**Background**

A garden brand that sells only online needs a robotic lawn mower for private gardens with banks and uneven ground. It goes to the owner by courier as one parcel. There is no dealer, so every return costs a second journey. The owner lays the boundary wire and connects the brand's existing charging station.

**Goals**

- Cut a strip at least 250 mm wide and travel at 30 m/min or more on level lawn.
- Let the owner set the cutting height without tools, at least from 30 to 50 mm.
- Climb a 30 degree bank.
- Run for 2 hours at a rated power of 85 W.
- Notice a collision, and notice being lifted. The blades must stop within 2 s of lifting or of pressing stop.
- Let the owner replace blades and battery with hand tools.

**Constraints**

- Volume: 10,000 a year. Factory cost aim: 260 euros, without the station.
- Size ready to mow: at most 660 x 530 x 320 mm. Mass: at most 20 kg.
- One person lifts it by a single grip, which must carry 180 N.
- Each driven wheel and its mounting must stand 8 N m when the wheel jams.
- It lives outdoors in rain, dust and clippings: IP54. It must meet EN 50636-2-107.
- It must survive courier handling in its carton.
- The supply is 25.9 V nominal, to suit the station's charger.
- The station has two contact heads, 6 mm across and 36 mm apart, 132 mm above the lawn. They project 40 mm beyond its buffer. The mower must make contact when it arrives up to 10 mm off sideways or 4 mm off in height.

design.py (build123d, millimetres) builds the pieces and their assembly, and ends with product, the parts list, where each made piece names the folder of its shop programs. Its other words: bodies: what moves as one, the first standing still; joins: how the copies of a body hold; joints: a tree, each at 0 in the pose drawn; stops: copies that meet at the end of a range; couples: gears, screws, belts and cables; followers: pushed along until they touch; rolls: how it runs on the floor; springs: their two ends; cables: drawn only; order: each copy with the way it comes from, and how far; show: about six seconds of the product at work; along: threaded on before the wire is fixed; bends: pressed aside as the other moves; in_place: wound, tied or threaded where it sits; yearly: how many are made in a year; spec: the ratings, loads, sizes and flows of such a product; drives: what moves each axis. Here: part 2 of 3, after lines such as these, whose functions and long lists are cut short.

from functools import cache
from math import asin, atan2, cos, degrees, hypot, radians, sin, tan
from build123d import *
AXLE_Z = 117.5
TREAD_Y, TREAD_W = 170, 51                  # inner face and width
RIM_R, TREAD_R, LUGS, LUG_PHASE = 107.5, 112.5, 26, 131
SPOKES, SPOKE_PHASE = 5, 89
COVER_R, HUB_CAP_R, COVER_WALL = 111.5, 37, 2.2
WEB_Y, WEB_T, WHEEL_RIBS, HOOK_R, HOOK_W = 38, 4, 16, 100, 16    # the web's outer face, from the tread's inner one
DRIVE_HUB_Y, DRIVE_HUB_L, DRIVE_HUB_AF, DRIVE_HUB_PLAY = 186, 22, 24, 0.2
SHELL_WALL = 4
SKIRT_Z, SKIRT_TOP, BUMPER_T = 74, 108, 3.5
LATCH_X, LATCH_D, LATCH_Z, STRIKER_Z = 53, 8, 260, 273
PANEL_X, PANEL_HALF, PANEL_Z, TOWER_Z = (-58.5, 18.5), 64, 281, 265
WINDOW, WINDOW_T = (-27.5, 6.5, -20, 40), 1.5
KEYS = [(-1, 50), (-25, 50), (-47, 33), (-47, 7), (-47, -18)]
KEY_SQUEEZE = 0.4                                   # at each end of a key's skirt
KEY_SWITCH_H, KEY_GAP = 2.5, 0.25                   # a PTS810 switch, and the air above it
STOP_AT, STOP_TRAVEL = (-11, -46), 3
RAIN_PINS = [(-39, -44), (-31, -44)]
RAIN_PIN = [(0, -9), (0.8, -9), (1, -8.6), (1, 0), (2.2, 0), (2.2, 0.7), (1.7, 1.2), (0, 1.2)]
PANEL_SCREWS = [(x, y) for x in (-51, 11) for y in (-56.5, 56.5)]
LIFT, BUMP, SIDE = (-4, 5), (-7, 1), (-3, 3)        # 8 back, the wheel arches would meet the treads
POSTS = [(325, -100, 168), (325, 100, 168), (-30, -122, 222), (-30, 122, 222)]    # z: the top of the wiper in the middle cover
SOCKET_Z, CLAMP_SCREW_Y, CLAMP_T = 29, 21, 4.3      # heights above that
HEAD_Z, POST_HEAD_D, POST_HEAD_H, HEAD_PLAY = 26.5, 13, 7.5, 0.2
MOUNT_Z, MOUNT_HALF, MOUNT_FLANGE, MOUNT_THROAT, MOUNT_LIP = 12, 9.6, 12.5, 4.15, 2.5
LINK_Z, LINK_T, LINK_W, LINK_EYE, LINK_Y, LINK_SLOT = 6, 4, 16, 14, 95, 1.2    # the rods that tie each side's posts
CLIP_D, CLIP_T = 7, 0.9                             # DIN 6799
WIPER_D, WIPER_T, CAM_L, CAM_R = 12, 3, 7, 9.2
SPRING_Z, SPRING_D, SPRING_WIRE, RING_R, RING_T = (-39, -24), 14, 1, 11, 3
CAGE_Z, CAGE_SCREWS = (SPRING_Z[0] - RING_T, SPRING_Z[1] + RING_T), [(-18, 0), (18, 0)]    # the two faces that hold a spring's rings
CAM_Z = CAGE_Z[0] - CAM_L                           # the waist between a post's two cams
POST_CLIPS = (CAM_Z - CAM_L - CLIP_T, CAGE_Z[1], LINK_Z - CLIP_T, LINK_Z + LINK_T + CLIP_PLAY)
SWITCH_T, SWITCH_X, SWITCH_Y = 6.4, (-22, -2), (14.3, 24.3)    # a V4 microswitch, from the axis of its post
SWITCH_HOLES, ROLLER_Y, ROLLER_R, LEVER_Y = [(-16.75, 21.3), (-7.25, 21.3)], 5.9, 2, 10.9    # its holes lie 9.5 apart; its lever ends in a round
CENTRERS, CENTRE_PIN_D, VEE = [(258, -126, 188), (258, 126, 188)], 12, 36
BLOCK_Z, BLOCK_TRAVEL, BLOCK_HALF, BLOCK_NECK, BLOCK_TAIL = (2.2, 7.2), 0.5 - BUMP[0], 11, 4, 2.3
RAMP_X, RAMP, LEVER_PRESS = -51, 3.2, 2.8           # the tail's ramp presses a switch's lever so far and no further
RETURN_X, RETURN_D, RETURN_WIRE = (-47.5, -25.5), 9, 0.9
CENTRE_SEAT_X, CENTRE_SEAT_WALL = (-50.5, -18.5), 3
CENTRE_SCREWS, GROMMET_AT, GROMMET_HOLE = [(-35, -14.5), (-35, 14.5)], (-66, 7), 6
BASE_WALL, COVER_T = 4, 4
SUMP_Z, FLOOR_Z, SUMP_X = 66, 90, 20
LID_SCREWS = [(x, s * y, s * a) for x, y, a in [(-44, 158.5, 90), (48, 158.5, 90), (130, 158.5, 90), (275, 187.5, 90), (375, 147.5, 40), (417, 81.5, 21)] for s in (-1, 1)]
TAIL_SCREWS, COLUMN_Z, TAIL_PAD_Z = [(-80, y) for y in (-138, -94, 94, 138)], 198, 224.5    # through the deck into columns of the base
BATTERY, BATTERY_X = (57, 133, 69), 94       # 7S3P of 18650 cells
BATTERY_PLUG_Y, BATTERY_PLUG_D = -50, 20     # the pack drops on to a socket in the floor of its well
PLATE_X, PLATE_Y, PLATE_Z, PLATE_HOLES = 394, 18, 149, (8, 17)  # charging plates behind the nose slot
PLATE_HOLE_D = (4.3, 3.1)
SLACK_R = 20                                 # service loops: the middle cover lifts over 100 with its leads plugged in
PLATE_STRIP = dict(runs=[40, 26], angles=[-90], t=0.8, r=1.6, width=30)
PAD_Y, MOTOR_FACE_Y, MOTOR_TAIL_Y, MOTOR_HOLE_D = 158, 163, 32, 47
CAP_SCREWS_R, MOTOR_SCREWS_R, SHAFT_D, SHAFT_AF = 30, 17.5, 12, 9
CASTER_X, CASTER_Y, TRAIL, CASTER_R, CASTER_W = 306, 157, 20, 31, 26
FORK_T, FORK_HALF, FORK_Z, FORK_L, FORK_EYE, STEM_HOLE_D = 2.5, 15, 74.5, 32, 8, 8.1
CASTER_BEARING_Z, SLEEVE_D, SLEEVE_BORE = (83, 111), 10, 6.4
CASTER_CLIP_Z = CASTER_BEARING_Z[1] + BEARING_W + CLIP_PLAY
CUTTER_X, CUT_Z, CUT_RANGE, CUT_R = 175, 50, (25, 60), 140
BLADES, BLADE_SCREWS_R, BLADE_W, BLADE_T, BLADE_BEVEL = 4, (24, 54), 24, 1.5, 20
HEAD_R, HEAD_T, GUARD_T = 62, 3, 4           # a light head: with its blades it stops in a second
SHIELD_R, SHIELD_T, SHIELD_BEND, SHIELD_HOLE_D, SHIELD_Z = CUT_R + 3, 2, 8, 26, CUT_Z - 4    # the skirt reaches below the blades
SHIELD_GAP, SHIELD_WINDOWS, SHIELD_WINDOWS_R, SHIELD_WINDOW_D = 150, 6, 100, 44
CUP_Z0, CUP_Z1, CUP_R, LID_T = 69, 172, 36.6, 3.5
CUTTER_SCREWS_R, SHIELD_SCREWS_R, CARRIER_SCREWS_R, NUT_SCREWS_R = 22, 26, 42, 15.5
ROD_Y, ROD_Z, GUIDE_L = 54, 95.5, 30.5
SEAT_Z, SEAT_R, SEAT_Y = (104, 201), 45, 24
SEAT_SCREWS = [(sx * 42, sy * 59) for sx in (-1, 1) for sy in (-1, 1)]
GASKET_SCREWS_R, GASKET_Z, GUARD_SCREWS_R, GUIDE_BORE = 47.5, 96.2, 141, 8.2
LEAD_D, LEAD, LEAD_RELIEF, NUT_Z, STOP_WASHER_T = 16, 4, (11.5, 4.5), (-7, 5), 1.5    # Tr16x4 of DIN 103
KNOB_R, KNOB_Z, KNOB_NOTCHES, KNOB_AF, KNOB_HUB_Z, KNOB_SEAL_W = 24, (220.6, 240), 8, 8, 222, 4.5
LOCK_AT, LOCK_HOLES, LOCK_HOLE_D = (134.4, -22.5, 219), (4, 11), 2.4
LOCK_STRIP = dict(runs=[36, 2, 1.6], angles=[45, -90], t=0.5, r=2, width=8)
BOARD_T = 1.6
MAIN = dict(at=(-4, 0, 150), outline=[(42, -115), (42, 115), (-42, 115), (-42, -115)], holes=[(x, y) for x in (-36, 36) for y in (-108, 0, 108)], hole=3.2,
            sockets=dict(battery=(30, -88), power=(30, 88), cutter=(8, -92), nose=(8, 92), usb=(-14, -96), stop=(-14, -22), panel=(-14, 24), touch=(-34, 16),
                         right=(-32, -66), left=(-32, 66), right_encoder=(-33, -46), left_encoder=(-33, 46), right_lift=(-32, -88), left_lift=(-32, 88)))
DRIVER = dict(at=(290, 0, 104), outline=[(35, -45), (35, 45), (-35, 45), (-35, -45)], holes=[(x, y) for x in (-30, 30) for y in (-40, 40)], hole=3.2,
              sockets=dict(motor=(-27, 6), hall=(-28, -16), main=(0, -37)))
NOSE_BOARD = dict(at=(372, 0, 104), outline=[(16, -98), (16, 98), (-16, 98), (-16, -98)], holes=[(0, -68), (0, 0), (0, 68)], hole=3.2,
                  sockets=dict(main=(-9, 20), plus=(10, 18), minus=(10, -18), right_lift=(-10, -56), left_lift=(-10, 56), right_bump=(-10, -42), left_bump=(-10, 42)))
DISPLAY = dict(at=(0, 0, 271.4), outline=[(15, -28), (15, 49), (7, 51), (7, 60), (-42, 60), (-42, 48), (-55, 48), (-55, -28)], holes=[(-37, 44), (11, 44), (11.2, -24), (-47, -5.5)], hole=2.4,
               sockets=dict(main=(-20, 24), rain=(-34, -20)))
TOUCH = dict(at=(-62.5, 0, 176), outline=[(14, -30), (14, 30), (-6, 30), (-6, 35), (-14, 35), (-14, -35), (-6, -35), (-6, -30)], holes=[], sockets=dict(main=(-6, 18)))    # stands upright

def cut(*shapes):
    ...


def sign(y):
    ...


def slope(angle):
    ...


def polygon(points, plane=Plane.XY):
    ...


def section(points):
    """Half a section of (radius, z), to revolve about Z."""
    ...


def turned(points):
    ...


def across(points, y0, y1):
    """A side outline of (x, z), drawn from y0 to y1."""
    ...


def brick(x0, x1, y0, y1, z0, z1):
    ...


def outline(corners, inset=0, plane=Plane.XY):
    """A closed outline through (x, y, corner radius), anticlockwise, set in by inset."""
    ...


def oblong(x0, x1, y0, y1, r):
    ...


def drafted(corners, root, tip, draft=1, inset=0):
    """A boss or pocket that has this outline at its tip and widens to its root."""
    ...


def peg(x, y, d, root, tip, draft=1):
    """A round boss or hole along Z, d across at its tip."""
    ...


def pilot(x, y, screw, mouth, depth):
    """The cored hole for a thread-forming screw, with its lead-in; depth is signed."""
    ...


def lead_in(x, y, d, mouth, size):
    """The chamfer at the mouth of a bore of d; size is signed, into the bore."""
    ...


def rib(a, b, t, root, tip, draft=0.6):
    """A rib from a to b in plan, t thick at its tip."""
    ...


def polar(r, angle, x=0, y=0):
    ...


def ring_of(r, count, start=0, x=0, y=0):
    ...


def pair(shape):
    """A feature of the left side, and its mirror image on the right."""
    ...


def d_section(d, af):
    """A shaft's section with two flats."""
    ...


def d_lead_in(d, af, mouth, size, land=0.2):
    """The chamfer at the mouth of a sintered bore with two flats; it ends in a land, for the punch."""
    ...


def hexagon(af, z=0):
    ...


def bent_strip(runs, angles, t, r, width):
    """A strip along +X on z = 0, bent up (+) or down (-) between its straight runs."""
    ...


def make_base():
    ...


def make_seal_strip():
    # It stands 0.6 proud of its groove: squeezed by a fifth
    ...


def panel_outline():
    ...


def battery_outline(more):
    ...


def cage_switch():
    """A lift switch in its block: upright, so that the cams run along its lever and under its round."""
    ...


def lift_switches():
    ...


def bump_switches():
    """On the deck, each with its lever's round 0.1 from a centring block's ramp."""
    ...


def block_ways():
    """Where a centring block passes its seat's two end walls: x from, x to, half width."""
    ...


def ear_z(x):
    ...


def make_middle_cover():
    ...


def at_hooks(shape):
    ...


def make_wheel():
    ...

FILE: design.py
def make_tread():
    half = TREAD_W / 2
    with BuildPart() as tread:
        revolve(section([(RIM_R - 0.3, 0), (TREAD_R - 1, 0), (TREAD_R - 0.3, 0.8), (TREAD_R, half), (TREAD_R - 0.3, TREAD_W), (RIM_R - 0.3, TREAD_W), (RIM_R, half)]), Axis.Z)
        for row, (z, shift) in enumerate(((0.3, 0.5), (TREAD_W - 0.3, 0))):
            faces = [polygon([(TREAD_R - 2, -w - 1.8), (AXLE_Z - 0.05 - d, -w), (AXLE_Z - 0.05 - d, w), (TREAD_R - 2, w + 1.8)], Plane.XY.offset(h)).outer_wire() for w, d, h in ((3.2, 0, half), (2.9, 0.3, z))]
            with PolarLocations(0, LUGS, shift * 360 / LUGS):
                add(Solid.make_loft(faces, True))
    return tread.part


def cover_dish(drop=0, r=COVER_R):
    """The wheel cover's cone, lowered by drop."""
    return turned([(0, 40), (r + 0.3, 40), (r, 55 + (COVER_R - r) * 0.144 - drop), (42, 65 - drop), (0, 65 - drop)])


def cover_sectors(grown):
    """The pockets between the spokes."""
    far = polar(120, 42.3, 40.5)
    pocket = drafted([(40.5, 0, 14), (far[0], -far[1], 3), (far[0], far[1], 3)], 70, 53.4 - 1.5 * grown, 8, 1.2 - grown)
    return [Rot(0, 0, (k + 0.5) * 360 / SPOKES) * pocket & peg(0, 0, 2 * (105 + grown), 72, 48, 8) for k in range(SPOKES)]


def make_wheel_cover():
    back, barb = TREAD_W, WEB_Y - WEB_T - 0.1
    hook = across([(HOOK_R - 2.6, back + 2.2), (HOOK_R - 2, barb - 3), (HOOK_R - 0.6, barb - 3), (HOOK_R + 0.8, barb - 0.5), (HOOK_R + 0.8, barb), (HOOK_R, barb), (HOOK_R, back + 2.2)], -10, 10)
    spoke = drafted([(103.2, -10.8, 2), (103.2, 10.8, 2), (43.8, 16.7, 2), (43.8, -16.7, 2)], 70, 52, 4)
    with BuildPart() as cover:
        revolve(section([(0, back), (HOOK_R - 4, back), (COVER_R, back + 0.3), (COVER_R - 0.2, 53.8), (COVER_R - 1.8, 55.25), (42, 65), (HUB_CAP_R, 65), (HUB_CAP_R - 0.6, 66.4), (HUB_CAP_R - 3, 67.3), (20, 68), (0, 68.3)]), Axis.Z)
        cut(*cover_sectors(0))
        cut(*[Rot(0, 0, k * 360 / SPOKES) * spoke - Rot(0, 0, 180) * cover_dish(1.9) for k in range(SPOKES)])
        cut(cover_dish(2 * COVER_WALL - 0.4, 99).cut(*cover_sectors(COVER_WALL)), turned([(0, 50), (34.5, 50), (34, 64.3), (20, 65.5), (0, 65.8)]))
        add(at_hooks(hook & rib((HOOK_R - 5, 0), (HOOK_R + 5, 0), HOOK_W - 0.4, back + 3, barb - 4)))    # snap through the wheel's web
    return cover.part


def make_drive_hub():
    # Takes the shaft's flats and turns the wheel by its hexagon
    with BuildPart() as hub:
        Cylinder(17, 3, align=(Align.CENTER, Align.CENTER, Align.MIN))
        extrude(hexagon(DRIVE_HUB_AF), DRIVE_HUB_L - 0.8)
        loft([hexagon(DRIVE_HUB_AF - 0.4, DRIVE_HUB_L - 0.8), hexagon(DRIVE_HUB_AF - 2, DRIVE_HUB_L)])
        extrude(d_section(SHAFT_D + 0.06, SHAFT_AF + 0.06), DRIVE_HUB_L, mode=Mode.SUBTRACT)
        cut(d_lead_in(SHAFT_D + 0.06, SHAFT_AF + 0.06, 0, 0.4))
    return hub.part


def make_motor_end_cap():
    # Z is the axle, from the middle of the mower
    face, r = MOTOR_FACE_Y, MOTOR_HOLE_D / 2
    with BuildPart() as cap:
        revolve(section([(21.2, PAD_Y - 7), (r - 0.6, PAD_Y - 7), (r - 0.2, PAD_Y - 6), (r - 0.1, PAD_Y + 1.55), (r + 2.7, PAD_Y + 1.55), (r + 2.7, PAD_Y), (37, PAD_Y), (36.9, PAD_Y + 4), (24.6, PAD_Y + 4),
                         (24.4, face + 4), (13.9, face + 4), (13.7, face + 12), (11.5, face + 12), (11, face + 11.3), (11, face + 5), (8, face + 5), (8, face + 2.2), (12.55, face + 2.2), (12.55, face), (21.05, face)]), Axis.Z)
        cut(*[peg(x, y, 3.9, PAD_Y - 1, PAD_Y + 5, 0) for x, y in ring_of(CAP_SCREWS_R, 4, 45)], *[peg(x, y, 4.4, face - 1, face + 5, 0) for x, y in ring_of(MOTOR_SCREWS_R, 4)])
    return cap.part


# ---------------------------------------------------------------- casters: Z is the swivel, z = 0 the lawn

def fork_leg():
    """A leg's outline as (x, z), from the end of its bend down to the axle's eye."""
    top = FORK_Z - 2 * FORK_T - 2
    return [(-FORK_L / 2, top), (FORK_L / 2, top)], (TRAIL, CASTER_R)


def make_caster_fork():
    (rear, front), eye = fork_leg()
    out = FORK_HALF + FORK_T
    with BuildPart() as fork:
        with BuildSketch(Plane.YZ):
            with Locations((0, FORK_Z - 40)):
                RectangleRounded(2 * out, 80, 2 * FORK_T)
                RectangleRounded(2 * FORK_HALF, 80 - 2 * FORK_T, FORK_T, mode=Mode.SUBTRACT)
        extrude(amount=40, both=True)
        with BuildSketch(Plane.XZ):
            with BuildLine():
                touch = [polar(FORK_EYE, degrees(atan2(p[1] - eye[1], p[0] - eye[0])) + s * (90 - degrees(asin(FORK_EYE / hypot(p[0] - eye[0], p[1] - eye[1])))), *eye) for p, s in ((rear, 1), (front, -1))]
                Polyline(touch[0], rear, (rear[0], FORK_Z + 1), (front[0], FORK_Z + 1), front, touch[1])
                ThreePointArc(touch[1], (eye[0], eye[1] - FORK_EYE), touch[0])
            make_face()
            with Locations(eye):
                Circle(SLEEVE_BORE / 2, mode=Mode.SUBTRACT)
        extrude(amount=out + 1, both=True, mode=Mode.INTERSECT)
        cut(peg(0, 0, STEM_HOLE_D, FORK_Z + 1, FORK_Z - 4, 0))
    return fork.part


def clip_groove(z):
    """The flanks of the groove for a DIN 6799 clip that lies on z."""
    return z - 0.03, z + CLIP_T + 0.02


def groove(z):
    low, high = clip_groove(z)
    return turned([(CLIP_D / 2, low), (5, low), (5, high), (CLIP_D / 2, high)])


def stem_profile():
    low, high = CASTER_BEARING_Z
    return [(0, FORK_Z - FORK_T), (3.99, FORK_Z - FORK_T), (3.99, FORK_Z), (6, FORK_Z), (6, low), (3.99, low), (3.99, high + 10.5), (3.4, high + 11.5), (0, high + 11.5)]


def make_caster_stem():
    with BuildPart() as stem:
        revolve(section(stem_profile()), Axis.Z)
        cut(groove(CASTER_CLIP_Z))
    return stem.part


def make_caster_wheel():
    """Z is its axle; the closed face looks outward."""
    w, r, hub = CASTER_W / 2, CASTER_R - 3.5, FORK_HALF - 0.4
    with BuildPart() as wheel:
        revolve(section([(5.1, -hub), (8, -hub), (8.3, w - 3), (r - 3.3, w - 3), (r - 3, -w), (r - 0.2, -w), (r, 0), (r - 0.2, w), (r - 3, w), (r - 3.4, w - 0.8), (r - 4.2, w - 0.8), (r - 4.6, w), (8.2, w), (8, hub), (5.1, hub)]), Axis.Z)
        add([rib(polar(7, a), polar(r - 2, a), 1.6, w - 2, 2 - w) for a in range(0, 360, 60)])
    return wheel.part


def make_caster_tyre():
    w, r = CASTER_W / 2, CASTER_R - 3.5
    with BuildPart() as tyre:
        with BuildSketch(Plane.XZ):
            with BuildLine():
                Polyline((r + 1.6, -w), (r - 0.2, -w), (r, 0), (r - 0.2, w), (r + 1.6, w))
                ThreePointArc((r + 1.6, w), (CASTER_R, 0), (r + 1.6, -w))
            make_face()
        revolve(axis=Axis.Z)
    return tyre.part


def make_caster_sleeve():
    with BuildPart() as sleeve:
        Cylinder(SLEEVE_D / 2, 2 * FORK_HALF)
        Cylinder(SLEEVE_BORE / 2, 2 * FORK_HALF, mode=Mode.SUBTRACT)
    return sleeve.part


def make_bearing_spacer():
    # Between the inner rings of a swivel's two bearings
    low, high = CASTER_BEARING_Z
    with BuildPart() as spacer:
        with BuildSketch():
            Circle(6)
            Circle(4.2, mode=Mode.SUBTRACT)
        extrude(amount=high - low - 7)
    return spacer.part


# ---------------------------------------------------------------- cutter and height unit: Z is the spindle, z = 0 the lawn

def blade_outline():
    """From the spindle; the far corners lie on the cutting circle."""
    return oblong(BLADE_SCREWS_R[0] - 9, (CUT_R ** 2 - (BLADE_W / 2 - 1) ** 2) ** 0.5, -BLADE_W / 2, BLADE_W / 2, 1)


def blade_screws():
    return [p for r in BLADE_SCREWS_R for p in ring_of(r, BLADES)]


def make_blade():
    run = BLADE_T / slope(BLADE_BEVEL)
    with BuildPart() as blade:
        extrude(Face(outline(blade_outline())), BLADE_T)
        with Locations(*[(r, 0) for r in BLADE_SCREWS_R]):
            Cylinder(2.65, 2 * BLADE_T + 2, mode=Mode.SUBTRACT)
        cut(*pair(Solid.extrude(polygon([(BLADE_W / 2, 0), (BLADE_W / 2, 2 * BLADE_T), (BLADE_W / 2 - 2 * run, 2 * BLADE_T)], Plane.YZ), (CUT_R + 1, 0, 0))))    # both edges cut
    return blade.part


def make_blade_head():
    with BuildPart() as head:
        with BuildSketch():
            Circle(HEAD_R)
            with Locations(*blade_screws()):
                Circle(2.65, mode=Mode.SUBTRACT)
            add(d_section(10.15, 8.65), mode=Mode.SUBTRACT)
        extrude(amount=HEAD_T)
    return head.part


def make_blade_hub():
    with BuildPart() as hub:
        revolve(section([(0, 0), (15, 0), (15, 3.5), (9, 3.5), (9, 10), (0, 10)]), Axis.Z)
        extrude(d_section(10.06, 8.56), 10, mode=Mode.SUBTRACT)
        cut(d_lead_in(10.06, 8.56, 10, -0.4))
    return hub.part


def shield_pan(grown):
    """The room inside the blade shield, grown by so much."""
    with BuildPart() as pan:
        with Locations((0, 0, CUP_Z0 - SHIELD_T + grown)):
            Cylinder(SHIELD_R + grown, 60, align=(Align.CENTER, Align.CENTER, Align.MAX))
        fillet(pan.edges().sort_by(Axis.Z)[-1], SHIELD_BEND + grown)
    return pan.part


def shield_holes():
    """x, y and diameter: for the shaft, the heads of the motor's screws, its own screws, and the windows."""
    return [(0, 0, SHIELD_HOLE_D), *[(x, y, 8) for x, y in ring_of(CUTTER_SCREWS_R, 4, 45)], *[(x, y, 4.4) for x, y in ring_of(SHIELD_SCREWS_R, 4)],
            *[(x, y, SHIELD_WINDOW_D) for x, y in ring_of(SHIELD_WINDOWS_R, SHIELD_WINDOWS)]]


def make_blade_shield():
    """A steel pan that guards the sides. Its skirt is open in front for the grass and behind for the clippings; what lands on top falls back through the windows."""
    with BuildPart() as shield:
        add(shield_pan(SHIELD_T))
        cut(shield_pan(0), peg(0, 0, 3 * SHIELD_R, SHIELD_Z, 0, 0), *[peg(x, y, d, CUP_Z0 + 1, CUP_Z0 - SHIELD_T - 1, 0) for x, y, d in shield_holes()])
        cut(Rot(0, 90, 0) * drafted(oblong(SHIELD_T + SHIELD_BEND + 1 - CUP_Z0, 0, -SHIELD_GAP / 2, SHIELD_GAP / 2, 6), -2 * SHIELD_R, 2 * SHIELD_R, 0))
    return shield.part


def make_protective_shield():
    r = CUT_R + 8.5
    with BuildPart() as guard:
        revolve(section([(GUARD_SCREWS_R - 8, 0), (r + 3.9, 0), (r + 4.5, -32), (r + 0.6, -32), (r, -GUARD_T), (GUARD_SCREWS_R - 8, -GUARD_T)]), Axis.Z)
        with PolarLocations(GUARD_SCREWS_R, 4, 45):
            Cylinder(2.3, 3 * GUARD_T, mode=Mode.SUBTRACT)
    return guard.part


def cup_notch():
    """Where the motor's lead leaves the cup."""
    return Solid.extrude(polygon([(-6, CUP_Z1 - 22), (6, CUP_Z1 - 22), (8, CUP_Z1 + 1), (-8, CUP_Z1 + 1)], Plane.YZ.offset(28)), (16, 0, 0))


def make_motor_base():
    """The cup that carries the cutter motor up and down."""
    top_r = CUP_R + (CUP_Z1 - CUP_Z0) * slope(0.55)
    lugs = ring_of(CARRIER_SCREWS_R, 4, 45)
    with BuildPart() as cup:
        revolve(section([(12.55, CUP_Z0), (CUP_R - 0.8, CUP_Z0), (CUP_R, CUP_Z0 + 1.5), (top_r, CUP_Z1), (top_r - 3.2, CUP_Z1), (CUP_R - 3.2, CUP_Z0 + 3), (12.55, CUP_Z0 + 3)]), Axis.Z)
        add([peg(x, y, 6, CUP_Z1, CUP_Z1 - 12) for x, y in lugs] + [rib(polar(CUP_R, a), polar(CARRIER_SCREWS_R, a), 2.8, CUP_Z1, CUP_Z1 - 11.5) for a in range(45, 360, 90)])
        cut(*[pilot(x, y, 2.9, CUP_Z1, -10.5) for x, y in lugs], cup_notch())
        cut(turned([(28.8, CUP_Z0 + 4), (28.85, CUP_Z0 + 1.85), (30.75, CUP_Z0 + 1.85), (30.8, CUP_Z0 + 4)]))    # an O-ring round the motor's screws
        cut(*[peg(x, y, 4.4, CUP_Z0 + 4, CUP_Z0 - 1, 0) for x, y in ring_of(CUTTER_SCREWS_R, 4, 45) + ring_of(SHIELD_SCREWS_R, 4)])
    return cup.part


def make_carrier_lid():
    """Shuts the cup, holds the lead nut, and slides on the two guide rods."""
    top = CUP_Z1 + LID_T
    with BuildPart() as lid:
        add(drafted([(37, -34, 8), (37, 34, 8), (0, ROD_Y + 10.5, 8), (-37, 34, 8), (-37, -34, 8), (0, -ROD_Y - 10.5, 8)], top, CUP_Z1))
        add([peg(0, s * ROD_Y, 13, top - 1, top - GUIDE_L, 0.6) for s in (-1, 1)] + [peg(x, y, 6.2, top - 1, top - 10) for x, y in ring_of(NUT_SCREWS_R, 4)])
        cut(*[peg(0, s * ROD_Y, GUIDE_BORE, top + 1, top - GUIDE_L - 1, 0) for s in (-1, 1)], peg(0, 0, 22.2, top + 1, CUP_Z1 - 0.5, 0))
        cut(*[pilot(x, y, 2.9, top, -8.8) for x, y in ring_of(NUT_SCREWS_R, 4)], *[peg(x, y, 3.2, top + 1, CUP_Z1 - 1, 0) for x, y in ring_of(CARRIER_SCREWS_R, 4, 45)])
    return lid.part


def seat_body(inset):
    return drafted(oblong(-SEAT_R, SEAT_R, -SEAT_R - SEAT_Y, SEAT_R + SEAT_Y, SEAT_R - 1), SEAT_Z[0] - bool(inset), SEAT_Z[1] - inset, 1.5, inset)


def seat_slot():
    """Where the motor's lead travels."""
    low, top = SEAT_Z
    return Solid.extrude(polygon([(-16, low - 1), (16, low - 1), (11, top - 12), (-11, top - 12)], Plane.YZ.offset(35)), (20, 0, 0))


def make_motor_seat():
    """The fixed bell that holds the guide rods and the lead screw."""
    (low, top), stop = SEAT_Z, CUP_Z1 + LID_T + CUT_RANGE[1] - CUT_Z
    with BuildPart() as seat:
        add(seat_body(0))
        add([Location((x, y, 0), (0, 0, degrees(atan2(y - SEAT_Y * (1 if y > 0 else -1), x)))) * drafted(oblong(-12, 6, -7, 7, 5), low, low + 3) for x, y in SEAT_SCREWS])
        cut(seat_body(3))
        add([peg(0, s * ROD_Y, 13, top - 1, stop) for s in (-1, 1)] + [peg(0, 0, 17, top - 1, top + 5)])
        cut(*[peg(0, s * ROD_Y, 8.06, stop - 1, ROD_Z + 100.4, 0) for s in (-1, 1)], peg(0, 0, 10.15, top + 6, top - 4, 0), *[peg(x, y, 4.6, low + 4, low - 1, 0) for x, y in SEAT_SCREWS])
        cut(seat_slot(), *[lead_in(0, s * ROD_Y, 8.06, stop, 1) for s in (-1, 1)], lead_in(0, 0, 10.15, top - 3, 1))
    return seat.part


def make_rubber_ring():
    """Its lip wipes the cup."""
    floor = FLOOR_Z + BASE_WALL
    with BuildPart() as ring:
        revolve(section([(43.5, floor), (43.5, GASKET_Z + 0.4), (38.6, GASKET_Z + 0.4), (CUP_R - 0.4, floor - 1.5), (CUP_R + 0.8, floor - 2.6), (38.9, floor)]), Axis.Z)
    return ring.part


def make_ring_gasket():
    with BuildPart() as ring:
        with BuildSketch() as plate:
            Circle(44.5)
            with PolarLocations(GASKET_SCREWS_R, 4, 45):
                Circle(5)
            fillet(plate.vertices().filter_by(lambda v: abs(hypot(v.X, v.Y) - 44.5) < 0.01 and abs(v.Y) > 1), 2)
            Circle(39, mode=Mode.SUBTRACT)
            with PolarLocations(GASKET_SCREWS_R, 4, 45):
                Circle(1.6, mode=Mode.SUBTRACT)
        extrude(amount=1.5)
    return ring.part


def nut_travel():
    """The lead nut's lowest and highest face."""
    return [CUP_Z1 + LID_T + end + z - CUT_Z for end, z in zip(NUT_Z, CUT_RANGE)]


def lead_screw_profile(r=LEAD_D / 2):
    """From the tip up to the foot of the hexagon; r is the thread's radius."""
    (low, high), collar = nut_travel(), SEAT_Z[1] - 3.1
    return [(0, low), (r - 1, low), (r, low + 1), (r, high), (10, high), (10, collar), (5, collar), (5, KNOB_HUB_Z - 0.4), (4.7, KNOB_HUB_Z), (0, KNOB_HUB_Z)]


def lead_screw_grooves():
    """Diameter, from and to: the thread's relief under the collar, and the groove of a DIN 6799 clip."""
    (d, width), high, boss = LEAD_RELIEF, nut_travel()[1], SEAT_Z[1] + 5
    return [(d, high - width, high), (8, boss + 0.02, boss + 1.08)]


def make_lead_screw():
    """The nut goes on from below. The collar and a screwed-on washer end its travel, so that a hard turn of the knob loads no plastic."""
    low, top = nut_travel()[0], KNOB_Z[1] - 6
    with BuildPart() as screw:
        revolve(section(lead_screw_profile()), Axis.Z)
        extrude(hexagon(KNOB_AF, KNOB_HUB_Z), top - KNOB_HUB_Z)
        cut(*[turned([(d / 2, z0), (9, z0), (9, z1), (d / 2, z1)]) for d, z0, z1 in lead_screw_grooves()])
        cut(peg(0, 0, 4, top, top - 11, 0), peg(0, 0, 4, low, low + 11, 0))
    return screw.part


def knob_notches():
    low = KNOB_Z[0]
    notch = Solid.extrude(polygon([(-3.4, low - 1), (3.4, low - 1), (0, low + 2.4)], Plane.YZ.offset(KNOB_R - 5)), (8, 0, 0))
    return [Rot(0, 0, k * 360 / KNOB_NOTCHES) * notch for k in range(KNOB_NOTCHES)]


def make_height_knob():
    (low, top), r = KNOB_Z, KNOB_R
    with BuildPart() as knob:
        revolve(section([(2.2, top - 6), (2.2, top - 3.5), (4.6, top - 3.5), (4.7, top), (r - 2.5, top), (r - 0.6, top - 2), (r, low), (r - 2.6, low), (r - 3.1, top - 2.6), (8, top - 2.6), (7.7, KNOB_HUB_Z), (4, KNOB_HUB_Z), (4, top - 6)]), Axis.Z)
        loft([hexagon(KNOB_AF + play, z) for z, play in ((KNOB_HUB_Z, 1), (KNOB_HUB_Z + 0.4, 0.3), (top - 6, 0.08))], True, mode=Mode.SUBTRACT)
        add([peg(x, y, 3.6, low, top - 3, 1.5) for x, y in ring_of(r - 0.3, KNOB_NOTCHES, 180 / KNOB_NOTCHES)])
        cut(*knob_notches())
    return knob.part


def make_spring_lock():
    """Clicks into the knob's notches, each half a millimetre of height."""
    with BuildPart() as leaf:
        add(bent_strip(**LOCK_STRIP))
        cut(*[peg(x, 0, LOCK_HOLE_D, 1, -1, 0) for x in LOCK_HOLES])
    return leaf.part


# ---------------------------------------------------------------- shell posts: z = 0 is the top of the wiper in the middle cover

def post_profile():
    """The head is a cone to go into its mount, and flat underneath to stay there."""
    end, neck, r = CAM_Z - CAM_L - 4, HEAD_Z - POST_HEAD_H, POST_HEAD_D / 2
    return [(0, end), (3.4, end), (3.99, end + 1), (3.99, neck), (r, neck), (r, neck + 1), (3, HEAD_Z), (0, HEAD_Z)]


def make_post():
    with BuildPart() as post:
        revolve(section(post_profile()), Axis.Z)
        cut(*map(groove, POST_CLIPS))
    return post.part


def make_support_ring():
    """One at each end of a weight spring, whose seat is z = 0. The post takes one along, and the other stays on its stop."""
    r = SPRING_D / 2 - SPRING_WIRE - 0.2
    with BuildPart() as ring:
        revolve(section([(4.5, -RING_T), (RING_R, -RING_T), (RING_R - 0.05, 0), (r, 0), (r - 0.3, 2.2), (4.12, 2.2), (4.16, 0.4 - RING_T)]), Axis.Z)
    return ring.part


def cage_room():
    """The room of a spring and its rings, the way of the cams, and the slot for the switch's lever."""
    low, top = CAGE_Z
    return [peg(0, 0, 2 * RING_R + 0.6, top + 1, low), peg(0, 0, 2 * CAM_R + 0.8, low + 1, low - 4), drafted(oblong(-2.4, 2.4, 5, RING_R + 5, 0.5), top + 1, low - 4)]


def cage_pilots():
    return [cage_switch() * pilot(x, y, 2.2, SWITCH_T / 2, 7.3) for x, y in SWITCH_HOLES]


def make_switch_block():
    """A cup under the deck that keeps a weight spring preloaded; its fin carries the lift switch."""
    (low, top), face, y = CAGE_Z, SWITCH_T / 2, SWITCH_HOLES[0][1]
    with BuildPart() as block:
        add(peg(0, 0, 2 * RING_R + 5, top, low - 2.5))
        add([drafted(oblong(*sorted((x + sign(x) * 4, sign(x) * RING_R)), -4, 4, 3), top, top - 3) for x, _ in CAGE_SCREWS])
        add([drafted(oblong(face - 0.5, face + depth, y0, y + 2.3, 0.5), top, low - 3.5, 0.6) & brick(face, 20, 0, 30, low - 5, top) for depth, y0 in ((2.2, RING_R), (8.6, y - 2.3))])
        cut(*cage_room(), *cage_pilots(), *[peg(x, y, 3.2, top + 1, top - 4, 0) for x, y in CAGE_SCREWS])
    return block.part


def link_strip():
    """A connecting rod from the side: level at each eye, sloping between them."""
    (front, _, low), (rear, _, high) = POSTS[1], POSTS[3]
    level, r = LINK_EYE + 2, LINK_T
    angle = degrees(atan2(high - low, front - rear - 2 * level - (2 * r + LINK_T) * tan(atan2(high - low, front - rear) / 2)))
    run = (high - low - (2 * r + LINK_T) * (1 - cos(radians(angle)))) / sin(radians(angle))
    return dict(runs=[2 * level, run, 2 * level], angles=[-angle, angle], t=LINK_T, r=r, width=100), (rear - level, LINK_Y, high + LINK_Z)


def link_plan():
    """The left rod from above; it keeps inside the centring pad, and its rear eye is a slot, so that it cannot cock the posts."""
    (front, y0, _), (rear, y1, _) = POSTS[1], POSTS[3]
    path = [(rear, y1), (CENTRERS[1][0] - 100, LINK_Y), (CENTRERS[1][0] + 25, LINK_Y), (front, y0)]
    with BuildSketch() as plan_view:
        add(polygon([(x, y - LINK_W / 2) for x, y in path] + [(x, y + LINK_W / 2) for x, y in path[::-1]]))
        with Locations(path[0], path[-1]):
            Circle(LINK_EYE)
        with Locations(path[0]):
            SlotCenterToCenter(2 * LINK_SLOT, 8.4, mode=Mode.SUBTRACT)
        with Locations(path[-1]):
            Circle(4.1, mode=Mode.SUBTRACT)
    return plan_view.sketch.face()


def make_left_connecting_rod():
    strip, start = link_strip()
    with BuildPart() as rod:
        extrude(link_plan(), 300, dir=(0, 0, 1))
        add(Pos(*start) * bent_strip(**strip), mode=Mode.INTERSECT)
    return rod.part


def make_right_connecting_rod():
    with BuildPart() as rod:
        add(make_left_connecting_rod())
        mirror(about=Plane.XZ, mode=Mode.REPLACE)
    return rod.part


def make_pressure_ring():
    """A cam; two stand waist to waist on a post, and press its switch's lever 3 mm whether the shell is lifted or loaded."""
    with BuildPart() as cam:
        revolve(section([(4.12, 0), (CAM_R + 0.05, 0), (CAM_R, 2.3), (5.65, CAM_L - 1.2), (5.6, CAM_L), (4.06, CAM_L)]), Axis.Z)
    return cam.part


def make_spring(d=SPRING_D, ends=SPRING_Z, wire=SPRING_WIRE):
    with BuildPart() as spring:
        with BuildSketch():
            Circle(d / 2)
            Circle(d / 2 - wire, mode=Mode.SUBTRACT)
        extrude(amount=ends[1] - ends[0])
    return spring.part


def mount_slot(half, r=None):
    """An outline round the post's travel in its mount."""
    return oblong(-BUMP[1] - half, half - BUMP[0], -half, half, r or half - 0.1)

def mount_chamber():
    """The room of the post's head, open at the rear for the mould's slide."""
    r = POST_HEAD_D / 2 + 0.1
    return drafted(oblong(-30, r - BUMP[0], -r, r, r - 0.1), HEAD_Z - POST_HEAD_H - HEAD_PLAY, HEAD_Z, 0)


def make_rubber_mount():
    """Snaps over a post's head, which slides fore and aft in it. Its funnel finds the head from 5 aside, and its lips reach 2.3 under it."""
    lip = HEAD_Z - POST_HEAD_H - HEAD_PLAY
    room = [(MOUNT_Z, MOUNT_HALF - 1.4), (lip - MOUNT_LIP, MOUNT_THROAT), (lip, MOUNT_THROAT)]
    with BuildPart() as mount:
        add([drafted(mount_slot(MOUNT_HALF, 6), HEAD_Z, MOUNT_Z), drafted(mount_slot(MOUNT_FLANGE, 1), HEAD_Z, SOCKET_Z, 0)])
        cut(Solid.make_loft([outline(mount_slot(half), 0, Plane.XY.offset(z)) for z, half in room], True), mount_chamber())
    return mount.part


def make_clamp_ring():
    """Holds a rubber mount to the shell, and lets it slide sideways."""
    top = SOCKET_Z + 0.2
    room = lambda half, r: oblong(-BUMP[1] - half, half - BUMP[0], SIDE[0] - half + 0.15, SIDE[1] + half - 0.15, r)
    with BuildPart() as ring:
        add(drafted(oblong(-BUMP[1] - MOUNT_FLANGE - 2.6, MOUNT_FLANGE + 2.6 - BUMP[0], -CLAMP_SCREW_Y - 4.5, CLAMP_SCREW_Y + 4.5, 8), top, top - CLAMP_T))
        cut(drafted(room(MOUNT_FLANGE + 0.15, 0.6), top + 1, HEAD_Z - 0.1, 0), drafted(room(MOUNT_HALF + 0.5, 5), top, top - CLAMP_T - 1, 0), *[peg(0, s * CLAMP_SCREW_Y, 3.2, top + 1, top - CLAMP_T - 1, 0) for s in (-1, 1)])
    return ring.part


def make_centring_block():
    """The shell's pin pushes it back, straight or by the flanks of its V; z = 0 is its middle plane."""
    apex, back, inside = -(CENTRE_PIN_D / 2 + 0.1) / cos(radians(VEE)), CENTRE_SEAT_X[1] + BLOCK_TRAVEL, CENTRE_SEAT_X[1] - CENTRE_SEAT_WALL
    mouth, t = apex + 8.8 * slope(VEE), BLOCK_Z[1] - BLOCK_Z[0]
    half = [(mouth, 8.8), (mouth, BLOCK_HALF), (back, BLOCK_HALF), (back, BLOCK_NECK - 0.2), (inside, BLOCK_NECK - 0.2), (inside, 7), (RETURN_X[1], 7), (RETURN_X[1], BLOCK_TAIL)]
    ramp = [(RAMP_X - RAMP, BLOCK_TAIL), (RAMP_X - RAMP, RAMP - BLOCK_TAIL), (RAMP_X, -BLOCK_TAIL)]
    corners = [(x, y, 0.4) for x, y in [(apex, 0), *half, *ramp, *[(x, -y) for x, y in half[::-1]]]]
    with BuildPart() as block:
        add([drafted(corners, 0, z, 0.6, 0.03) for z in (-t / 2, t / 2)])
    return block.part


def centring_room(wall=0):
    """The room of a block's shoulder and spring, with a wall round it."""
    (rear, front), end = CENTRE_SEAT_X, CENTRE_SEAT_WALL * (not wall)
    return drafted(oblong(rear + end, front - end, -7.3 - wall, 7.3 + wall, 0.4 + wall), -(not wall), RETURN_D + 0.6 + wall, 0.6, 0.1 * bool(wall))


def centring_notches():
    return [drafted(oblong(x0 - 1, x1 + 1, -half - 0.15, half + 0.15, 0.4), -1, BLOCK_Z[1] + 0.25, 0.6) for x0, x1, half in block_ways()]


def make_centring_seat():
    """A cap that guides a centring block, seats its spring, and stops it at both ends. Two cheeks take a side push right at the V, so that the block cannot wedge."""
    front, high, way = CENTRE_SEAT_X[1], BLOCK_Z[1] + 1, BLOCK_HALF + 0.2
    with BuildPart() as seat:
        add([centring_room(2.5), *[drafted(oblong(x - 4, x + 4, *sorted((y + sign(y) * 4, sign(y) * 8)), 3), 0, 3) for x, y in CENTRE_SCREWS]])
        add([*pair(drafted(oblong(front - 10, 0, way, way + 2.8, 0.5), 0, high, 0.6)), *[part for x in (front - 9.5, front - 3.2) for part in pair(drafted(oblong(x, x + 2.5, 8, way + 1, 0.5), 0, high, 0.6))]])
        cut(centring_room(), *centring_notches(), *[peg(x, y, 3.2, 4, -1, 0) for x, y in CENTRE_SCREWS])
    return seat.part


# ---------------------------------------------------------------- control panel

def make_display_cover():
    under, board = PANEL_Z - 2.5, DISPLAY["at"][2] + BOARD_T
    with BuildPart() as cover:
        add(drafted(panel_outline(), TOWER_Z + 1.2, PANEL_Z, 1, 0.3))
        chamfer(cover.edges().group_by(Axis.Z)[-1], 0.7)
        cut(drafted(panel_outline(), TOWER_Z, under, 1, 2.8))
        add([peg(x, y, 6, under + 1, TOWER_Z, 0.6) for x, y in PANEL_SCREWS] + [peg(x, y, 4.6, under + 1, board) for x, y in DISPLAY["holes"]])
        cut(*[pilot(x, y, 2.9, TOWER_Z, 11) for x, y in PANEL_SCREWS], *[pilot(x, y, 2.2, board, 6) for x, y in DISPLAY["holes"]])
        cut(drafted(oblong(*WINDOW, 1), PANEL_Z + 1, PANEL_Z - WINDOW_T, 0, -0.1), drafted(oblong(*WINDOW, 2.5), PANEL_Z, under - 0.5, 0, 2))
        cut(*[peg(x, y, d, PANEL_Z + 1, under - 0.5, 0) for points, d in ((KEYS, 11.4), ([STOP_AT], 16.2), (RAIN_PINS, 2.06)) for x, y in points])    # 16 mm hole of IEC 60947-5-1
    return cover.part


def make_display_window():
    with BuildPart() as window:
        extrude(Face(outline(oblong(*WINDOW, 1))), WINDOW_T)
    return window.part


def make_display_seal():
    with BuildPart() as seal:
        extrude(Face(outline(panel_outline()), [outline(panel_outline(), 3.4)]), 1.5)
    return seal.part


def make_key():
    """A silicone key; z = 0 is the top of the display board."""
    under, tip = PANEL_Z - 2.5 - DISPLAY["at"][2] - BOARD_T, KEY_SWITCH_H + KEY_GAP
    with BuildPart() as key:
        revolve(section([(0, tip), (1.8, tip), (2, under), (5.6, under - 0.9), (6.2, -KEY_SQUEEZE), (7.4, -KEY_SQUEEZE), (7.2, under), (6.9, under + KEY_SQUEEZE), (6.3, under + KEY_SQUEEZE), (6, under), (5.5, under), (5.5, under + 2.7), (4.8, under + 3.1), (0, under + 3.2)]), Axis.Z)
    return key.part


def make_rain_pin():
    with BuildPart() as pin:
        revolve(section(RAIN_PIN), Axis.Z)
    return pin.part


def make_charging_plate():
    with BuildPart() as plate:
        add(bent_strip(**PLATE_STRIP))
        cut(*[peg(x, 0, d, 2, -1, 0) for x, d in zip(PLATE_HOLES, PLATE_HOLE_D)])
    return plate.part


def bare_board(board):
    with BuildPart() as plate:
        extrude(polygon(board["outline"]), BOARD_T, dir=(0, 0, 1))
        for x, y in board["holes"]:
            cut(peg(x, y, board["hole"], BOARD_T + 1, -1, 0))
    return plate.part


def make_main_board():
    return bare_board(MAIN)


def make_driver_board():
    return bare_board(DRIVER)


def make_connecting_board():
    return bare_board(NOSE_BOARD)


def make_display_board():
    return bare_board(DISPLAY)


def make_touch_board():
    return bare_board(TOUCH)


# ---------------------------------------------------------------- bought pieces

def round_part(points):
    with BuildPart() as part:
        revolve(section(points), Axis.Z)
    return part.part


def ring_part(bore, outside, width):
    return round_part([(bore / 2, 0), (outside / 2, 0), (outside / 2, width), (bore / 2, width)])


def make_tapping_screw(d=2.9, length=9.5):
    r, head, h = d / 2, 0.95 * d, 0.83 * d
    with BuildPart() as screw:
        revolve(section([(0, -length), (0.2 * r, -length), (r, 0.8 * d - length), (r, 0), (head, 0), (head, 0.55 * h), (0.65 * head, h), (0, h)]), Axis.Z)
        cut(brick(-0.5 * d, 0.5 * d, -0.1 * d, 0.1 * d, 0.4 * h, h + 1), brick(-0.1 * d, 0.1 * d, -0.5 * d, 0.5 * d, 0.4 * h, h + 1))
    return screw.part


def make_socket_screw(d=4, length=10, button=False):
    head = [(0.95 * d, 0), (0.95 * d, 0.1 * d), (0.8 * d, 0.3 * d), (0.4 * d, 0.55 * d)] if button else [(0.875 * d, 0), (0.875 * d, d)]
    with BuildPart() as screw:
        revolve(section([(0, -length), (0.39 * d, -length), (d / 2, 0.12 * d - length), (d / 2, 0), *head, (0, head[-1][1])]), Axis.Z)
        extrude(hexagon(0.6 * d if button else 0.75 * d, 0.4 * head[-1][1]), d, mode=Mode.SUBTRACT)
    return screw.part


def make_caster_bolt():
    with BuildPart() as bolt:
        revolve(section([(0, -45), (2.4, -45), (3, -44.4), (3, 0), (0, 0)]), Axis.Z)
        extrude(hexagon(10), 4)
    return bolt.part


def make_nut(d=8, af=13, height=6.8, collar=0):
    with BuildPart() as nut:
        extrude(hexagon(af), height)
        if collar:
            revolve(section([(0, height), (0.47 * af, height), (0.4 * af, height + collar), (0, height + collar)]), Axis.Z)
        cut(peg(0, 0, d, -1, height + collar + 1, 0))
    return nut.part


def make_clip(d=CLIP_D, outside=14, t=CLIP_T):
    with BuildPart() as clip:
        with BuildSketch():
            Circle(outside / 2)
            Circle(d / 2, mode=Mode.SUBTRACT)
            Rectangle(outside, 0.88 * d, align=(Align.MIN, Align.CENTER), mode=Mode.SUBTRACT)
        extrude(amount=t)
    return clip.part


def make_o_ring(bore=47, cord=2):
    with BuildPart() as ring:
        Torus((bore + cord) / 2, cord / 2)
    return ring.part


def make_outer_ring():
    """Of a 608 bearing, with its two seals."""
    return round_part([(6.5, 0.4), (9.4, 0.4), (9.4, 0), (11, 0), (11, 7), (9.4, 7), (9.4, 6.6), (6.5, 6.6)])


def make_oil_seal():
    return round_part([(6, 2), (6, 3.5), (7.5, 7), (11.1, 7), (11.1, 0), (9.8, 0), (9.8, 5.5), (8, 5.5), (7.2, 2)])


def make_wiper():
    return round_part([(3.9, WIPER_T - 0.6), (4.6, 0), (WIPER_D / 2 + 0.1, 0), (WIPER_D / 2 + 0.1, WIPER_T), (3.9, WIPER_T)])


def make_grommet():
    r = GROMMET_HOLE / 2 + 0.1
    return round_part([(1, 1.5), (1, -COVER_T - 1.5), (r - 0.3, -COVER_T - 1.5), (r + 0.5, -COVER_T), (r, -COVER_T), (r, 0), (r + 1.4, 0), (r + 1.4, 1.5)])


def make_gearmotor():
    """Encoder, 45 mm motor and 42 mm gearbox; Z is the axle, from the middle of the mower."""
    face, tail = MOTOR_FACE_Y, MOTOR_TAIL_Y
    with BuildPart() as case:
        revolve(section([(0, tail), (18, tail), (18, tail + 13), (22.5, tail + 13), (22.5, face - 58), (21, face - 58), (21, face), (12.5, face), (12.5, face + 2), (6.02, face + 2), (6.02, face - 22), (0, face - 22)]), Axis.Z)
        cut(*[peg(x, y, 4, face, face - 9, 0) for x, y in ring_of(MOTOR_SCREWS_R, 4)])
    return case.part


def make_wheel_shaft():
    end = DRIVE_HUB_Y + DRIVE_HUB_L
    with BuildPart() as shaft:
        revolve(section([(0, MOTOR_FACE_Y - 21.9), (SHAFT_D / 2, MOTOR_FACE_Y - 21.9), (SHAFT_D / 2, DRIVE_HUB_Y), (4, DRIVE_HUB_Y), (4, end + 13), (3.2, end + 13.8), (0, end + 13.8)]), Axis.Z)
        extrude(Pos(0, 0, DRIVE_HUB_Y) * d_section(SHAFT_D, SHAFT_AF), DRIVE_HUB_L - 1.8)
        loft([Pos(0, 0, end - 1.8) * d_section(SHAFT_D, SHAFT_AF), Pos(0, 0, end - 1) * d_section(SHAFT_D - 1.6, SHAFT_AF - 0.8)])
    return shaft.part


def make_cutter_motor():
    face = CUP_Z0 + 3
    with BuildPart() as motor:
        revolve(section([(6.02, face - 2), (12.5, face - 2), (12.5, face), (31.5, face), (31.5, face + 53), (29.5, face + 55), (0, face + 55), (0, face + 40), (6.02, face + 40)]), Axis.Z)
        cut(*[peg(x, y, 4, face, face + 9, 0) for x, y in ring_of(CUTTER_SCREWS_R, 4, 45) + ring_of(SHIELD_SCREWS_R, 4)])
    return motor.part


def make_cutter_shaft():
    head = CUT_Z + BLADE_T
    shoulder = head + HEAD_T + 10
    with BuildPart() as shaft:
        revolve(section([(0, head - 11), (3.2, head - 11), (4, head - 10.2), (4, shoulder), (6, shoulder), (6, CUP_Z0 + 42.9), (0, CUP_Z0 + 42.9)]), Axis.Z)
        extrude(Pos(0, 0, head + 1) * d_section(10, 8.5), shoulder - head - 1)
        loft([Pos(0, 0, head + 0.6) * d_section(9.2, 8.1), Pos(0, 0, head + 1) * d_section(10, 8.5)])
    return shaft.part


def make_lead_nut():
    with BuildPart() as nut:
        revolve(section([(LEAD_D / 2, NUT_Z[0]), (11, NUT_Z[0]), (11, 0), (20, 0), (20, NUT_Z[1]), (LEAD_D / 2, NUT_Z[1])]), Axis.Z)
        with PolarLocations(NUT_SCREWS_R, 4):
            Cylinder(1.65, 12, mode=Mode.SUBTRACT)
    return nut.part


def make_battery():
    with BuildPart() as pack:
        extrude(Face(outline(battery_outline(0))), BATTERY[2])
        cut(peg(BATTERY_X, BATTERY_PLUG_Y, BATTERY_PLUG_D + 5, 0, 2.5, 0), drafted(oblong(BATTERY_X - 8.1, BATTERY_X + 8.1, BATTERY_PLUG_Y - 4.1, BATTERY_PLUG_Y + 4.1, 1), 0, 10, 0))
    return pack.part


def make_battery_socket():
    r = BATTERY_PLUG_D / 2
    with BuildPart() as socket:
        revolve(section([(0, -10), (r - 0.4, -10), (r + 0.4, -COVER_T - 0.1), (r - 0.05, -COVER_T - 0.1), (r - 0.05, 0), (r + 2, 0), (r + 2, 2), (0, 2)]), Axis.Z)
        add(drafted(oblong(-7, 7, -3, 3, 1), 2, 9.5, 7))
    return socket.part


def make_v_ring():
    """Its lip is drawn a little into the face that it wipes."""
    return round_part([(4.9, KNOB_SEAL_W), (4.9, 1.6), (7.5, -0.2), (8, 0.1), (6, 2.1), (8, 2.1), (7.2, KNOB_SEAL_W)])


def make_microswitch():
    with BuildPart() as switch:
        add(brick(*SWITCH_X, *SWITCH_Y, -SWITCH_T / 2, SWITCH_T / 2))
        with Locations(*SWITCH_HOLES):
            Cylinder(1.2, 10, mode=Mode.SUBTRACT)
    return switch.part


def make_switch_lever():
    x, y, t, middle = SWITCH_X[0] + 1, SWITCH_Y[0], 0.3, ROLLER_Y + ROLLER_R
    with BuildPart() as lever:
        with BuildSketch():
            with Locations((0, middle)):
                Circle(ROLLER_R)
                Circle(ROLLER_R - t, mode=Mode.SUBTRACT)
                Rectangle(3 * ROLLER_R, 2 * ROLLER_R, align=(Align.CENTER, Align.MIN), mode=Mode.SUBTRACT)
            add(polygon([(x, y), (x, y - t), (x + 2, y - t), (-ROLLER_R, LEVER_Y - t), (-ROLLER_R, middle), (t - ROLLER_R, middle), (t - ROLLER_R, LEVER_Y), (x + 2, y)]))
        extrude(amount=1.5, both=True)
    return lever.part


def make_stop_switch():
    return round_part([(0, -34), (7.5, -34), (7.5, -12), (8, -12), (8, 0), (15, 0), (15, 0.6), (5.05, 0.6), (5.05, -10 - STOP_TRAVEL), (0, -10 - STOP_TRAVEL)])


def make_stop_button():
    return round_part([(0, -10), (5, -10), (5, 0.6 + STOP_TRAVEL), (10.4, 0.6 + STOP_TRAVEL), (11, 4.6), (11, 7), (9.6, 8.6), (5, 9.3), (0, 9.5)])


def make_power_switch():
    with BuildPart() as switch:
        add([brick(-9.5, 9.5, -6.35, 6.35, -11, 0), brick(-10.5, 10.5, -7.5, 7.5, 0, 2), brick(-3.9, 3.9, -2.4, 2.4, -17.1, -11), across([(-8.3, 2), (8.3, 2), (8.3, 5), (-8.3, 3)], -5, 5)])
        add([across([(s * 9.4, -7), (s * 10, -COVER_T - 0.1), (s * 9.4, -COVER_T - 0.1)], -3, 3) for s in (-1, 1)])
    return switch.part


def make_usb_socket():
    with BuildPart() as socket:
        revolve(section([(0, -16), (7.6, -16), (8.4, -COVER_T - 0.1), (7.95, -COVER_T - 0.1), (7.95, 0), (10, 0), (10, 2), (0, 2)]), Axis.Z)
        cut(brick(-2.6, 2.6, -6.3, 6.3, -8, 3))    # USB type A
    return socket.part


def make_latch():
    top, r = STRIKER_Z - LATCH_Z, LATCH_D / 2
    return round_part([(0, -16), (r - 0.5, -16), (r + 0.4, -SHELL_WALL - 0.1), (r - 0.05, -SHELL_WALL - 0.1), (r - 0.05, 0), (r + 1.3, 0), (r + 1.3, 1.5), (r, 1.5), (r, top - 5), (r - 1, top - 5), (r - 1, top), (0, top)])


def make_rivet():
    return round_part([(0, -13), (1.8, -13), (2.9, -BUMPER_T - SHELL_WALL), (2.45, -BUMPER_T - SHELL_WALL), (2.45, -1.4), (4.5, -1.4), (4.5, -0.5), (3.5, 0), (0, 0)])


def make_display():
    x0, x1, y0, y1 = WINDOW
    with BuildPart() as glass:
        add(brick(x0 - 0.5, x1 + 0.5, y0, y1, 0, 5.2))
    return glass.part


# ---------------------------------------------------------------- where things stand

def up(x, y, z):
    """For a screw that is driven upward."""
    return Location((x, y, z), (180, 0, 0))


def on_axle(side, y=0, turn=0):
    """Z points outward along the drive axle; side is -1 on the right and 1 on the left."""
    return Pos(0, side * y, AXLE_Z) * Rot(0, -turn, 0) * Rot(-90 * side, 0, 0)


def on_caster(side, out=0):
    """Z points outward along a caster's axle."""
    return Location((CASTER_X + TRAIL, side * (CASTER_Y + out), CASTER_R), (-90 * side, 0, 0))


def on_cutter(x=0, y=0, z=0):
    return Pos(CUTTER_X + x, y, z)


def touch_place():
    return Location(TOUCH["at"], (0, 90, 0))


def socket(board, name, rise=BOARD_T):
    (x0, y0, z), (x, y) = board["at"], board["sockets"][name]
    return x0 + x, y0 + y, z + rise


def lead(d, colour, points, first, last, bodies=()):
    """A cable through points; bodies names those that its first points lie on, if not the chassis."""
    points = [Vector(*p) for p in points]
    ways = [Vector(*first), *(((b - a).normalized() + (c - b).normalized()).normalized() for a, b, c in zip(points, points[1:], points[2:])), Vector(*last)]
    return {"d": d, "finish": colour + " rubber", "through": [[body, list(p), list(w)] for body, p, w in zip([*bodies, *["chassis"] * len(points)], points, ways)]}


def slack(x, y, z, start, way, fall=6):
    """A service loop of one turn about (x, y), anticlockwise (1) or clockwise (-1)."""
    return [(*polar(SLACK_R, start + way * a, x, y), z - fall * a / 360) for a in range(0, 361, 60)]


def on_side(s, points):
    """These points of the left side, or their mirror images on the right."""
    return [(x, s * y, z) for x, y, z in points]


SIDES = (-1, 1)
UP, DOWN, AHEAD, BACK = [0, 0, 1], [0, 0, -1], [1, 0, 0], [-1, 0, 0]
LID_TOP, BOARD_TOP = CUP_Z1 + LID_T, DISPLAY["at"][2] + BOARD_T

if __name__ == "__main__":
    tap22, tap29, tap29_long, tap42 = make_tapping_screw(2.2, 6.5), make_tapping_screw(2.9, 9.5), make_tapping_screw(2.9, 13), make_tapping_screw(4.2, 13)
    m4x10, m4x12, m8_nut, clip, spring, key = make_socket_screw(4, 10), make_socket_screw(4, 12), make_nut(8, 13, 6.8, 2.4), make_clip(), make_spring(), make_key()
    sealing_washer, tap22_long, switches = ring_part(4.1, 7, 1), make_tapping_screw(2.2, 13), lift_switches() + bump_switches()
    assembly = Compound(children=[
        Location() * make_base(),  # Base-1
        Location() * make_seal_strip(),  # Seal strip-1
        Location() * make_middle_cover(),  # Middle cover-1
        *[Pos(x, y, ear_z(x)) * screw for screw in [make_tapping_screw(4.2, 16)] for x, y, _ in LID_SCREWS],  # Cover screw
        *[Pos(x, y, TAIL_PAD_Z) * piece for piece in [ring_part(4.3, 9, 1)] for x, y in TAIL_SCREWS],  # Tail washer
        *[Pos(x, y, TAIL_PAD_Z + 1) * screw for screw in [make_tapping_screw(4.2, 38)] for x, y in TAIL_SCREWS],  # Tail screw
        # wheel drives
        *[on_axle(s) * piece for piece in [make_gearmotor()] for s in SIDES],  # Gearmotor
        *[on_axle(s, 0, SPOKE_PHASE) * piece for piece in [make_wheel_shaft()] for s in SIDES],  # Gearmotor shaft
        *[on_axle(s) * piece for piece in [make_motor_end_cap()] for s in SIDES],  # Motor end cap
        *[on_axle(s, MOTOR_FACE_Y + 5) * piece for piece in [make_oil_seal()] for s in SIDES],  # Oil seal
        *[on_axle(s, PAD_Y + 0.78) * piece for piece in [make_o_ring()] for s in SIDES],  # End cap O-ring
        *[on_axle(s, MOTOR_FACE_Y + 4) * Pos(x, y) * sealing_washer for s in SIDES for x, y in ring_of(MOTOR_SCREWS_R, 4)],  # Gearmotor washer
        *[on_axle(s, MOTOR_FACE_Y + 5) * Pos(x, y) * m4x12 for s in SIDES for x, y in ring_of(MOTOR_SCREWS_R, 4)],  # Gearmotor screw
        *[on_axle(s, PAD_Y + 4) * Pos(x, y) * piece for piece in [make_tapping_screw(3.5, 13)] for s in SIDES for x, y in ring_of(CAP_SCREWS_R, 4, 45)],  # End cap screw
        *[on_axle(s, DRIVE_HUB_Y, SPOKE_PHASE) * piece for piece in [make_drive_hub()] for s in SIDES],  # Drive hub
        *[on_axle(s, TREAD_Y, SPOKE_PHASE) * piece for piece in [make_wheel()] for s in SIDES],  # Wheel
        *[on_axle(s, TREAD_Y, LUG_PHASE) * piece for piece in [make_tread()] for s in SIDES],  # Tread
        *[on_axle(s, TREAD_Y + WEB_Y) * piece for piece in [ring_part(8.4, 34, 2)] for s in SIDES],  # Wheel washer
        *[on_axle(s, TREAD_Y + WEB_Y + 2) * m8_nut for s in SIDES],  # Wheel nut
        *[on_axle(s, TREAD_Y, SPOKE_PHASE) * piece for piece in [make_wheel_cover()] for s in SIDES],  # Wheel cover
        # casters
        *[Pos(CASTER_X, s * CASTER_Y) * piece for piece in [make_caster_fork()] for s in SIDES],  # Caster fork
        *[Pos(CASTER_X, s * CASTER_Y) * piece for piece in [make_caster_stem()] for s in SIDES],  # Caster stem
        *[Pos(CASTER_X, s * CASTER_Y, z) * piece for piece in [ring_part(8, 12.5, 7)] for s in SIDES for z in CASTER_BEARING_Z],  # Bearing inner ring
        *[Pos(CASTER_X, s * CASTER_Y, z) * piece for piece in [make_outer_ring()] for s in SIDES for z in CASTER_BEARING_Z],  # Bearing outer ring
        *[Pos(CASTER_X, s * CASTER_Y, CASTER_BEARING_Z[0] + 7) * piece for piece in [make_bearing_spacer()] for s in SIDES],  # Bearing spacer
        *[Pos(CASTER_X, s * CASTER_Y, CASTER_CLIP_Z) * clip for s in SIDES],  # Caster clip
        *[on_caster(s) * piece for piece in [make_caster_wheel()] for s in SIDES],  # Caster wheel
        *[on_caster(s) * piece for piece in [make_caster_tyre()] for s in SIDES],  # Caster tyre
        *[on_caster(s) * piece for piece in [make_caster_sleeve()] for s in SIDES],  # Caster sleeve
        *[on_caster(s, FORK_HALF + FORK_T) * piece for piece in [ring_part(6.4, 12, 1.6)] for s in SIDES],  # Caster washer
        *[on_caster(s, FORK_HALF + FORK_T + 1.6) * Rot(0, 0, 30) * piece for piece in [make_caster_bolt()] for s in SIDES],  # Caster bolt
        *[on_caster(s, -FORK_HALF - FORK_T) * Rot(180, 0, 0) * piece for piece in [make_nut(6, 10, 5.2, 1.8)] for s in SIDES],  # Caster nut
        # cutter and height unit
        on_cutter() * make_rubber_ring(),  # Rubber ring-1
        on_cutter(z=GASKET_Z) * make_ring_gasket(),  # Ring gasket-1
        *[on_cutter(x, y, GASKET_Z + 1.5) * tap29 for x, y in ring_of(GASKET_SCREWS_R, 4, 45)],  # Gasket screw
        *[on_cutter(0, s * ROD_Y, ROD_Z) * piece for piece in [round_part([(0, 0), (3.2, 0), (4, 0.8), (4, 99.2), (3.2, 100), (0, 100)])] for s in SIDES],  # Guide rod
        on_cutter() * make_motor_base(),  # Motor base-1
        on_cutter(z=CUP_Z0 + 2.43) * make_o_ring(58, 1.5),  # Motor O-ring-1
        on_cutter() * make_cutter_motor(),  # Cutter motor-1
        on_cutter() * make_cutter_shaft(),  # Cutter shaft-1
        *[up(CUTTER_X + x, y, CUP_Z0) * m4x10 for x, y in ring_of(CUTTER_SCREWS_R, 4, 45)],  # Cutter motor screw
        on_cutter() * make_carrier_lid(),  # Carrier lid-1
        *[on_cutter(x, y, LID_TOP) * tap29_long for x, y in ring_of(CARRIER_SCREWS_R, 4, 45)],  # Carrier screw
        on_cutter(z=LID_TOP) * make_lead_nut(),  # Lead nut-1
        *[on_cutter(x, y, LID_TOP + NUT_Z[1]) * tap29_long for x, y in ring_of(NUT_SCREWS_R, 4)],  # Lead nut screw
        on_cutter() * make_lead_screw(),  # Lead screw-1
        up(CUTTER_X, 0, nut_travel()[0]) * ring_part(4.3, 20, STOP_WASHER_T),  # Stop washer-1
        up(CUTTER_X, 0, nut_travel()[0] - STOP_WASHER_T) * make_socket_screw(4, 10, True),  # Stop washer screw-1
        on_cutter() * make_motor_seat(),  # Motor seat-1
        *[on_cutter(x, y, SEAT_Z[0] + 3) * tap42 for x, y in SEAT_SCREWS],  # Seat screw
        on_cutter(z=SEAT_Z[1] + 5.05) * make_clip(8, 16, 1),  # Lead screw clip-1
        on_cutter(z=KNOB_HUB_Z - KNOB_SEAL_W) * make_v_ring(),  # Knob seal-1
        on_cutter() * make_height_knob(),  # Height knob-1
        on_cutter(z=KNOB_Z[1] - 3.5) * m4x10,  # Knob screw-1
        Pos(*LOCK_AT) * make_spring_lock(),  # Spring lock-1
        Pos(*LOCK_AT) * Pos(LOCK_HOLES[0], 0, LOCK_STRIP["t"]) * tap22,  # Lock screw-1
        on_cutter() * make_blade_shield(),  # Blade shield-1
        *[up(CUTTER_X + x, y, CUP_Z0 - SHIELD_T) * piece for piece in [make_socket_screw(4, 12, True)] for x, y in ring_of(SHIELD_SCREWS_R, 4)],  # Shield screw
